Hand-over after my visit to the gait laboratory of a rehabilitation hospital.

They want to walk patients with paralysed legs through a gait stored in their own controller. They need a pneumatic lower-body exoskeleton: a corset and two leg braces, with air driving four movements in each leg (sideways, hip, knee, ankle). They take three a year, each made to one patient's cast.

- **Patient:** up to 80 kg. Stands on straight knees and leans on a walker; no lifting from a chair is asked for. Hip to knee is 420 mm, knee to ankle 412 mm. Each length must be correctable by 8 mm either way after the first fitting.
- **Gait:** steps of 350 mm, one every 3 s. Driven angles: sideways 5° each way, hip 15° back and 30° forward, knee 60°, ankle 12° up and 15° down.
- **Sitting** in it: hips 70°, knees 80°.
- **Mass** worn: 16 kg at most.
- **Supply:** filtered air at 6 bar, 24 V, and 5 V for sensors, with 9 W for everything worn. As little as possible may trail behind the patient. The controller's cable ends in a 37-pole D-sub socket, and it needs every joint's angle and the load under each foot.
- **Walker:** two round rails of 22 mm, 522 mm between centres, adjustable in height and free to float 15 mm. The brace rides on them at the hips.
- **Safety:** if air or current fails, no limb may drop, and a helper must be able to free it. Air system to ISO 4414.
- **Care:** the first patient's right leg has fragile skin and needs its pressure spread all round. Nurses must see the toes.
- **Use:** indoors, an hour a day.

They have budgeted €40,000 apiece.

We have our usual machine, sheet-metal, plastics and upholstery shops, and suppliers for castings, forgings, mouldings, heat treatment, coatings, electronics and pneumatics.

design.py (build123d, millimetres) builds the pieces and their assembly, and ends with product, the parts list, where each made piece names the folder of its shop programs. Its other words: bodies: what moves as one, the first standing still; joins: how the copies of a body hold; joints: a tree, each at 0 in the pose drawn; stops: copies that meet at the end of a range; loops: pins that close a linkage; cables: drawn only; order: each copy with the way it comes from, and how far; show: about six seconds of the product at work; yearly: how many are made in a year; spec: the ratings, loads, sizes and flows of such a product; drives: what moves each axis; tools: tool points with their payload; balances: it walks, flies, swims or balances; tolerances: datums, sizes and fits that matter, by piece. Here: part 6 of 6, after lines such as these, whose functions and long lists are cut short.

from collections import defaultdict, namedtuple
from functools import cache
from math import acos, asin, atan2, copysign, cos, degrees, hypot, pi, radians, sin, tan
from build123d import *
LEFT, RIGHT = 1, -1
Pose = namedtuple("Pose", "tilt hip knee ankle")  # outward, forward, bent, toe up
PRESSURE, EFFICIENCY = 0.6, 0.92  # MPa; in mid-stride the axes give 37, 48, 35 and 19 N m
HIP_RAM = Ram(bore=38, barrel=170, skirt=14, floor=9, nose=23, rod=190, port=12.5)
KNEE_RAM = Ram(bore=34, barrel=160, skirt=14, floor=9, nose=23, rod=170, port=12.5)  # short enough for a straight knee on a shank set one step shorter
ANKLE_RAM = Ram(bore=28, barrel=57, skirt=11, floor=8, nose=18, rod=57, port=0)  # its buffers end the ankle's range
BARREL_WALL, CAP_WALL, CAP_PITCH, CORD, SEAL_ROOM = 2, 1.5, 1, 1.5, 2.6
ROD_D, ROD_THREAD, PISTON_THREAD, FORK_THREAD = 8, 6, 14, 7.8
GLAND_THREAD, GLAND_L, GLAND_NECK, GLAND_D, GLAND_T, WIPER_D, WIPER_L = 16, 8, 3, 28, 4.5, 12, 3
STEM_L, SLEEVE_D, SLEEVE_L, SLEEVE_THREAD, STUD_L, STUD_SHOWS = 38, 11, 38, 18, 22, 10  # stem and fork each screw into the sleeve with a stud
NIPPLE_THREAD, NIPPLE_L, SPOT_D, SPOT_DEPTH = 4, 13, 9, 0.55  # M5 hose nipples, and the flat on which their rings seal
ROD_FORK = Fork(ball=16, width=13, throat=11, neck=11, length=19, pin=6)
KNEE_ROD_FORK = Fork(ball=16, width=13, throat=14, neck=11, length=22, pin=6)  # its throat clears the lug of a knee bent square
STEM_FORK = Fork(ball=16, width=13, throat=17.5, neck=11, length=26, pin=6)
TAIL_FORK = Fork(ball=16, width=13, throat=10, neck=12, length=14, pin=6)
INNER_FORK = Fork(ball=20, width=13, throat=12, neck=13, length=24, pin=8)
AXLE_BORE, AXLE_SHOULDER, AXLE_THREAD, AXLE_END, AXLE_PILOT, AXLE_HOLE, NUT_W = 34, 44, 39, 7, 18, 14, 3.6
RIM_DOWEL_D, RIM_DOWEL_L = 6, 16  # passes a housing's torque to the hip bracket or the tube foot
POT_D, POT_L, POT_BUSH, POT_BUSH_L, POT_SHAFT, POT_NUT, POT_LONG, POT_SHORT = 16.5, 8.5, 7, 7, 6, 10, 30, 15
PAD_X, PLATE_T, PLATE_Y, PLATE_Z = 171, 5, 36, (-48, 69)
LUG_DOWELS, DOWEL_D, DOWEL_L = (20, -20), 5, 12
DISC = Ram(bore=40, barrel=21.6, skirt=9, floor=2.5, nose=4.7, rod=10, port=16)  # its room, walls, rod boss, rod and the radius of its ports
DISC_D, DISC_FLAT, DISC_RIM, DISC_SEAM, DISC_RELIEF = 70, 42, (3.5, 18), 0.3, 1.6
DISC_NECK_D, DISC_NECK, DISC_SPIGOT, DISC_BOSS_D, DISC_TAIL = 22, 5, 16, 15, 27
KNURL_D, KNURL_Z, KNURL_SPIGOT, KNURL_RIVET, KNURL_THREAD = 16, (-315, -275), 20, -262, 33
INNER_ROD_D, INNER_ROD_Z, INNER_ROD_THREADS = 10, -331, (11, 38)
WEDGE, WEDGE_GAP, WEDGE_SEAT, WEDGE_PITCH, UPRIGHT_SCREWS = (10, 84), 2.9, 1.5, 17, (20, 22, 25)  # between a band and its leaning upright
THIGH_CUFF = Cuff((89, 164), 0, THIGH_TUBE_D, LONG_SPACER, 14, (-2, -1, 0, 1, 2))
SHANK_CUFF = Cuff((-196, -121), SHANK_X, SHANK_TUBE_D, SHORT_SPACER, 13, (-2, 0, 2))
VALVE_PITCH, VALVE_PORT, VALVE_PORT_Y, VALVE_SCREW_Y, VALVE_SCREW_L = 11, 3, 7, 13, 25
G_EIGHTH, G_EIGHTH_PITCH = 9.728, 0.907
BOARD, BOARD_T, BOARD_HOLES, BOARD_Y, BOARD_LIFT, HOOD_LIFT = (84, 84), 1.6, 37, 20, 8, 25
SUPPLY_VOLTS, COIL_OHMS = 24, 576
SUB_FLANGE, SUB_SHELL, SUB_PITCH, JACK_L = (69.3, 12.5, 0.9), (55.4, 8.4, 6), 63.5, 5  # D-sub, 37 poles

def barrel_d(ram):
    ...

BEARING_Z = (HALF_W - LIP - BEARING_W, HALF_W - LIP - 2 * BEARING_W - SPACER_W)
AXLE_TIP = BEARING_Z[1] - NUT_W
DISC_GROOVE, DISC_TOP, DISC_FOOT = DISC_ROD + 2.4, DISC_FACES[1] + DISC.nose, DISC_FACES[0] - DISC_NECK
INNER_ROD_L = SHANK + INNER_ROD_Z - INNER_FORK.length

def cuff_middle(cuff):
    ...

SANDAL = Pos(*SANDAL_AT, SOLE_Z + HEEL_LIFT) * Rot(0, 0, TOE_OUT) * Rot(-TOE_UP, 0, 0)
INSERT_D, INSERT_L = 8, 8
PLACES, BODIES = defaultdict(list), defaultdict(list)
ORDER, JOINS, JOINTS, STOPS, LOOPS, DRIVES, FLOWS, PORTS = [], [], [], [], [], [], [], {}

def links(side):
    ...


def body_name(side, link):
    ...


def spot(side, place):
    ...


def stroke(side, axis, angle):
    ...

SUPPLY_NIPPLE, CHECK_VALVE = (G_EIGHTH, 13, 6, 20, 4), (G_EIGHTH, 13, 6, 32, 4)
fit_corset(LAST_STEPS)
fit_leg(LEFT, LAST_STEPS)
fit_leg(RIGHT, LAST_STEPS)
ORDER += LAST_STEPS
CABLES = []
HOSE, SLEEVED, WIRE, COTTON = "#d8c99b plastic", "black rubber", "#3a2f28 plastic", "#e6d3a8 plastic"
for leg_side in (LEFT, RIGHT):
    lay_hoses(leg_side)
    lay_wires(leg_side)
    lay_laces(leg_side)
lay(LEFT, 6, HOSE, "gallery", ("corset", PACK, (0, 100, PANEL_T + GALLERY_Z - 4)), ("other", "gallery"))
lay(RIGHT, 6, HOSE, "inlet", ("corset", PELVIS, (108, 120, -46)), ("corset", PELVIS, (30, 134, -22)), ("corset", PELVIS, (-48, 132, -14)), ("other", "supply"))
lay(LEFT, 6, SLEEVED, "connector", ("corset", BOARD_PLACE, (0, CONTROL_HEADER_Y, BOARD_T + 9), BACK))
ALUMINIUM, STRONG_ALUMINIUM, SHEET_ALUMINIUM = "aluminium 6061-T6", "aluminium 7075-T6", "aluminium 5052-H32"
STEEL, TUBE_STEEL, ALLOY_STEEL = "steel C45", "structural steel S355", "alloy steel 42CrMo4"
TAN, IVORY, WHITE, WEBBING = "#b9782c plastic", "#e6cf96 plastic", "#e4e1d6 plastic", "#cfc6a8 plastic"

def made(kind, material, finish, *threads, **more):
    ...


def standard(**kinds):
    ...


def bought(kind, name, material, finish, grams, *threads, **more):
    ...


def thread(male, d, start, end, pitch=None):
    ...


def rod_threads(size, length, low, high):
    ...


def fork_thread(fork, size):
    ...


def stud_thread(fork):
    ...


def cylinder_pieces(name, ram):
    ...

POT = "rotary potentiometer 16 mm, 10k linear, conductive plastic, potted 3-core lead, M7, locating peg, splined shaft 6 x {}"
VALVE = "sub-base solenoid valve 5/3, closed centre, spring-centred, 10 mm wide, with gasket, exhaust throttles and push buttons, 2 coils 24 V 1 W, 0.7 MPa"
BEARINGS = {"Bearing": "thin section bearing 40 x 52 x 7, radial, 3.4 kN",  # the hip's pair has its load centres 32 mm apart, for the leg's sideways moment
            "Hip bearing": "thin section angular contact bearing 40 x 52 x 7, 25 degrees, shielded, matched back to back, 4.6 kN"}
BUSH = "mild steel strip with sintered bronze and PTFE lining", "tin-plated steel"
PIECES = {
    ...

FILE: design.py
    **made("Tilt cylinder lid", ALUMINIUM, "#a39e94 anodised aluminium", thread(False, barrel_d(DISC), SEAL_ROOM, DISC.skirt, CAP_PITCH),
           thread(True, DISC_SPIGOT, DISC_FOOT - PLATE_T, DISC_FOOT - DISC_RELIEF, CAP_PITCH)),
    **made("Socket cheek", TUBE_STEEL, "blackened steel"), **made("Sole guide", "stainless steel 303", "steel"),
    **made("Thigh socket", STRONG_ALUMINIUM, "#7b786f anodised aluminium"), **made("Walker tube", ALUMINIUM, "#26262a anodised aluminium"),
    **made("Walker socket", TUBE_STEEL, "blackened steel"), **made("Shoulder strap", "fabric", WEBBING), **made("Driver board", "FR4", "#1f6b3a plastic"),

    **made("Axle", STRONG_ALUMINIUM, "aluminium", thread(True, AXLE_THREAD, AXLE_TIP, BEARING_Z[1] + 0.5, CAP_PITCH)),
    **made("Axle nut", STRONG_ALUMINIUM, "aluminium", thread(False, AXLE_THREAD, 0, NUT_W, CAP_PITCH)),
    **cylinder_pieces("Hip", HIP_RAM), **cylinder_pieces("Knee", KNEE_RAM), **cylinder_pieces("Ankle", ANKLE_RAM),
    **made("Gland", "phosphor bronze", "nickel", thread(True, GLAND_THREAD, 0, GLAND_L - 0.5, CAP_PITCH)),
    **made("Stem", STEEL, "nickel", *rod_threads(ROD_THREAD, STEM_L, HIP_RAM.floor - 0.5, STUD_L)),
    **made("Stem sleeve", STEEL, "nickel", thread(False, ROD_THREAD, 0, SLEEVE_THREAD), thread(False, ROD_THREAD, SLEEVE_L - SLEEVE_THREAD, SLEEVE_L)),
    **made("Stem fork", STEEL, "nickel", stud_thread(STEM_FORK)), **made("Tail fork", STEEL, "nickel", stud_thread(TAIL_FORK)),
    **made("Rod fork", STEEL, "nickel", fork_thread(ROD_FORK, ROD_THREAD)), **made("Knee rod fork", STEEL, "nickel", fork_thread(KNEE_ROD_FORK, ROD_THREAD)),
    **made("Inner ankle fork", STEEL, "nickel", fork_thread(INNER_FORK, 8)),
    **made("Inner rod", STRONG_ALUMINIUM, "aluminium", *rod_threads(8, INNER_ROD_L, *INNER_ROD_THREADS)),
    **made("Knurled sleeve", STRONG_ALUMINIUM, "aluminium", thread(False, 8, KNURL_Z[0], KNURL_Z[0] + KNURL_THREAD)),
    **{kind: entry for name in ("Thigh", "Thigh rear", "Shank", "Shank rear")
       for kind, entry in (made(f"{name} shell", "PA12", "#e3bd8c plastic") | made(f"{name} pad", "felt", "#c79a3a plastic")).items()},
    **{kind: bought(kind, "cotton tape 6 mm, cut to length", "fabric", COTTON, 2, flexible=True)[kind] for kind in PLACES if kind.endswith(" lace")},
    **{kind: bought(kind, "loose-pin hinge 28 x 28 x 1.5, four holes, aluminium", "aluminium", "#8d977f anodised aluminium", 2.3)[kind] for kind in ("Hinge front leaf", "Hinge rear leaf")},
    **bought("Lacing ring", "welded lacing ring 22 x 2.5 in a riveting clip, nickel-plated steel", "mild steel S235", "nickel", 3.9),
    **made("Strap anchor", SHEET_ALUMINIUM, "#5d4a38 paint"), **made("Ring strap", "leather", "#6b5a3c plastic"), **made("Anchor strap", "fabric", "#d3b273 plastic"),
    **made("Sole cover", "leather", "#4a3226 plastic"), **made("Sole foam", "foam", "#3b3326 plastic"), **made("Tread", "rubber", "black rubber"),
    **made("Midsole", "cork", "#2e261e plastic"), **made("Footbed", "cork", "#a06a32 plastic"), **made("Insole", "leather", "#b98c3e plastic"),
    **made("Ankle pad", "leather", "#8f5a28 plastic"), **made("Outsole", "leather", "#3d3028 plastic"), **made("Sandal collar", "leather", WHITE),
    **{kind: {"bought": f"RIVET {kind[6:].replace(' ', '')}", "finish": "aluminium"} for kind in PLACES if kind.startswith("Rivet")},
    **standard(Keeper_insert="INSERT M4x6", Small_screw="ISO7380 M3x6", Bracket_screw="ISO7380 M3x5", Tag_screw="TAPPING 2.9x6.5", Keeper_screw="ISO7380 M4x6",
               Short_bolt="ISO7380 M4x10", Nut_M3="ISO4032 M3", Cap_nut="DIN1587 M3", Corset_bolt="ISO7380 M6x12", Girdle_bolt="ISO7380 M6x16",
               Clevis_screw="ISO7380 M3x12", Tilt_lug_screw="ISO10642 M5x14", Cover_screw="ISO10642 M3x8", Rim_screw="ISO10642 M4x14",
               Lever_screw="ISO10642 M4x16", Heel_screw="ISO4762 M5x16", Hub_screw="ISO4762 M4x20", Short_set_screw="ISO4026 M4x4", Long_set_screw="ISO4026 M4x10",
               Socket_bolt="ISO7380 M5x30", Link_screw="ISO7380 M5x16", Sleeve_bolt="ISO7380 M5x20", Saddle_bolt="ISO7380 M5x40", Thin_nut_M6="ISO4035 M6",
               Thin_nut_M8="ISO4035 M8", Sensor_screw="ISO7380 M4x8", Shank_band_screw="ISO7380 M4x12", Foot_lug_screw="ISO7380 M4x16", Thigh_band_screw="ISO7380 M4x20",
               Valve_screw=f"ISO7380 M3x{VALVE_SCREW_L}", Tilt_dowel=f"ISO2338 {DOWEL_D}x{DOWEL_L}", Rim_dowel=f"ISO2338 {RIM_DOWEL_D}x{RIM_DOWEL_L}",
               **{f"Upright_screw_{length}": f"ISO7380 M3x{length}" for length in UPRIGHT_SCREWS}),
    **bought("Insert", "knurled heat-set insert M6, 8 long, for a hole of 8, brass", "brass", "brass", 1.5, thread(False, 6, -INSERT_L, 0)),
    **bought("Wide washer", "large or penny washer ISO7093 M3, 9 x 0.8, zinc steel", "mild steel", "zinc steel", 0.35),
    "E-clip 5": {"bought": "DIN6799 5"}, "E-clip 6": {"bought": "DIN6799 6"}, "Rod O-ring": {"bought": "ORING 8x1.5"},
    "Tilt rod O-ring": {"bought": "ORING 9.8x1.5"}, "Tilt piston O-ring": {"bought": "ORING 37.3x1.5"}, "Tilt lid O-ring": {"bought": "ORING 41.5x1.5"},
    **bought("Rod seal", "pneumatic rod U-cup 8 x 14 x 4, NBR", "rubber NBR", "black rubber", 0.4), **bought("Wiper", "rod wiper 8 x 12 x 3, NBR on a steel ring, for pressing in", "rubber NBR", "black rubber", 0.2),
    **bought("Bumper", "buffer washer 19 x 12 x 1.5, NBR 90", "rubber NBR", "black rubber", 0.3),
    **bought("Bush 6", "wrapped composite bush 6 x 8 x 6", *BUSH, 1), **bought("Bush 8", "wrapped composite bush 8 x 10 x 6", *BUSH, 1.3),
    **bought("Bush 10", "wrapped composite bush 10 x 12 x 4", *BUSH, 1.1), **bought("Tilt bush", "flanged composite bush 12 x 14 x 9, flange 20", *BUSH, 4),
    **{f"{kind} {part}": bought(kind, name, "bearing steel", "ground steel", grams)[kind]
       for kind, name in BEARINGS.items() for part, grams in (("outer ring", 18.6), ("inner ring", 13.3))},
    **bought("Pot coupling", "rubber tube 5.5 x 9.5, NBR 60, cut to 6 long", "rubber NBR", "black rubber", 0.3),
    **{kind: entry for shaft, length in (("Long", POT_LONG), ("Short", POT_SHORT)) for piece in (
        bought(f"{shaft} pot body", POT.format(length), "zinc steel", "zinc steel", 6.5, thread(True, POT_BUSH, 1, POT_BUSH_L, 0.75)),
        bought(f"{shaft} pot shaft", POT.format(length), "aluminium", "aluminium", length / 13)) for kind, entry in piece.items()},
    **bought("Pot nut", "thin panel nut M7x0.75, hexagon 10, 2 thick, brass", "brass", "nickel", 0.9, thread(False, POT_BUSH, 0, 2, 0.75)),
    **bought("Stop pin", "hardened dowel pin 6 m6 x 24, steel, ISO 8734", "hardened steel, 60 HRC", "ground steel", 5.33),
    **bought("Hose nipple", "hose nipple with cap nut and sealing ring M5, for 4 mm hose", "brass", "nickel", 3.5, thread(True, 5, 0, -NIPPLE_THREAD)),
    **bought("Banjo nipple", "swivelling banjo nipple with sealing rings M3, for 4 mm hose", "brass", "nickel", 3.6, thread(True, 3, 0, -DISC.floor)),
    **bought("Supply nipple", "hose nipple with cap nut and sealing ring G1/8, for 6 mm hose", "brass", "nickel", 14, thread(True, G_EIGHTH, 0, -SUPPLY_NIPPLE[2], G_EIGHTH_PITCH)),
    **bought("Check valve", "check valve with sealing ring G1/8 and nipple for 6 mm hose, 1 MPa", "brass", "nickel", 22, thread(True, G_EIGHTH, 0, -CHECK_VALVE[2], G_EIGHTH_PITCH)),
    **bought("Vent screw", "knurled bleed screw with sealing ring G1/8, 1 MPa", "brass", "nickel", 14, thread(True, G_EIGHTH, 0, -6, G_EIGHTH_PITCH)),
    **bought("Screw plug", "screw plug DIN908 G1/8, steel, hexagon socket 5", "mild steel S235", "zinc steel", 7.1, thread(True, G_EIGHTH, -1.4, -8, G_EIGHTH_PITCH)),
    **bought("Valve", VALVE, "aluminium", "aluminium", 50),
    **{kind: bought(kind, f"brass spacer bolt M3, {length} long, with a stud of 6", "brass", "nickel", round(length / 4.5, 1), thread(True, 3, 0, -6),
                    thread(False, 3, max(length - 6, 1), length))[kind]
       for kind, length in (("Short standoff", BOARD_LIFT), ("Long standoff", HOOD_LIFT), ("Jack post", JACK_L))},
    **bought("Connector", "D-sub plug, 37 poles, solder cups, 5 A", "zinc steel", "zinc steel", 14),
    **bought("Force sensor", "strain-gauge load button 20 x 11, 2 kN, 350 ohm, M4 thread, with built-in amplifier and 3-core lead, 5 V", "stainless steel", "steel", 14, thread(False, 4, 0, 6)),
    **bought("Strap ring", "welded round ring 24 x 3, nickel-plated steel", "mild steel S235", "nickel", 3.7),
    **bought("Worm clip", "worm-drive hose clip 25-40, 9 wide, DIN 3017", "stainless steel", "steel", 12),
    **bought("Inlet coupling", "quick-coupling plug NW 5 with elbow for 6 mm hose and M8 mounting stud, 1 MPa", "brass", "blackened steel", 28, thread(True, 8, 1, 7)),
    **bought("Tag strip", "solder tag strip, 8 ways", "phenolic laminate", "#6b4526 plastic", 3),
    **bought("Hose clip", "lined steel hose clip for a 16 mm bundle, 12 wide, long leg, M5", "zinc steel", "zinc steel", 8.5),
    **bought("Wire clip", "nylon P-clip 6 mm, 10 wide, M3, black", "PA6", "black plastic", 0.65),
}


def stride(leading, reach):
    """A pose of the stored gait: (hip, knee, ankle) of the leading and of the other leg, and the sway over the standing foot."""
    *angles, sway = reach
    return {body_name(side, f"{axis} stroke"): stroke(side, axis, angle)
            for side, leg, tilt in ((leading, angles[0], sway), (-leading, angles[1], -sway)) for axis, angle in zip(Pose._fields, (tilt, *leg))}


# The standing knee stays straight and the soles land flat, so that the wearer's weight passes through the knee's and the ankle's axes; no drive lifts it.
GAIT = (((22, 60, 12), (0, 1, 1), 4), ((14, 1, -13), (-13, 1, 14), 0), ((6, 1, -5), (8, 52, 14), -2))


LEG_Y = -16  # the masses of the wearer's thigh and shank lie so far in front of the tubes


def wearer(side):
    """The leg of a wearer of 80 kg, which the drives swing; the standing leg's bones and the walker carry the rest."""
    _, thigh, shank, foot = links(side)
    masses = (("Thigh band", thigh * Pos(cuff_middle(THIGH_CUFF), LEG_Y, 238), 8), ("Shank band", shank * Pos(cuff_middle(SHANK_CUFF), LEG_Y, -178), 3.7),
              ("Insole", foot * SANDAL * Pos(0, -60, 35), 1.2))
    return [{"on": f"{kind}-{1 if side == LEFT else 2}", "at": spot(side, place), "payload_kg": kg} for kind, place, kg in masses]


product = {
    "name": "Pneumatic",
    "yearly": 3,
    "pieces": PIECES,
    "bodies": dict(BODIES),
    "joins": JOINS,
    "joints": JOINTS,
    "stops": STOPS,
    "loops": LOOPS,
    "drives": DRIVES,
    "cables": CABLES,
    "order": ORDER,
    "tolerances": {"together": [["Tilt lug", "Side plate"]]},  # screwed up first, then both dowel holes are reamed through plate and lug in one go
    "tools": wearer(LEFT) + wearer(RIGHT),
    "balances": True,  # it walks, but its wearer keeps the balance with a walker
    "show": [{"move": stride(side, reach), "seconds": 1} for side in (LEFT, RIGHT) for reach in GAIT],
    "spec": {"grams": 12000, "volts": SUPPLY_VOLTS, "watts": 9, "flows": FLOWS,
             "loads": [{"in": f"{kind}-1", "bar": 10 * PRESSURE} for kind in ("Hip barrel", "Knee barrel", "Ankle barrel", "Tilt cylinder body")]},
}
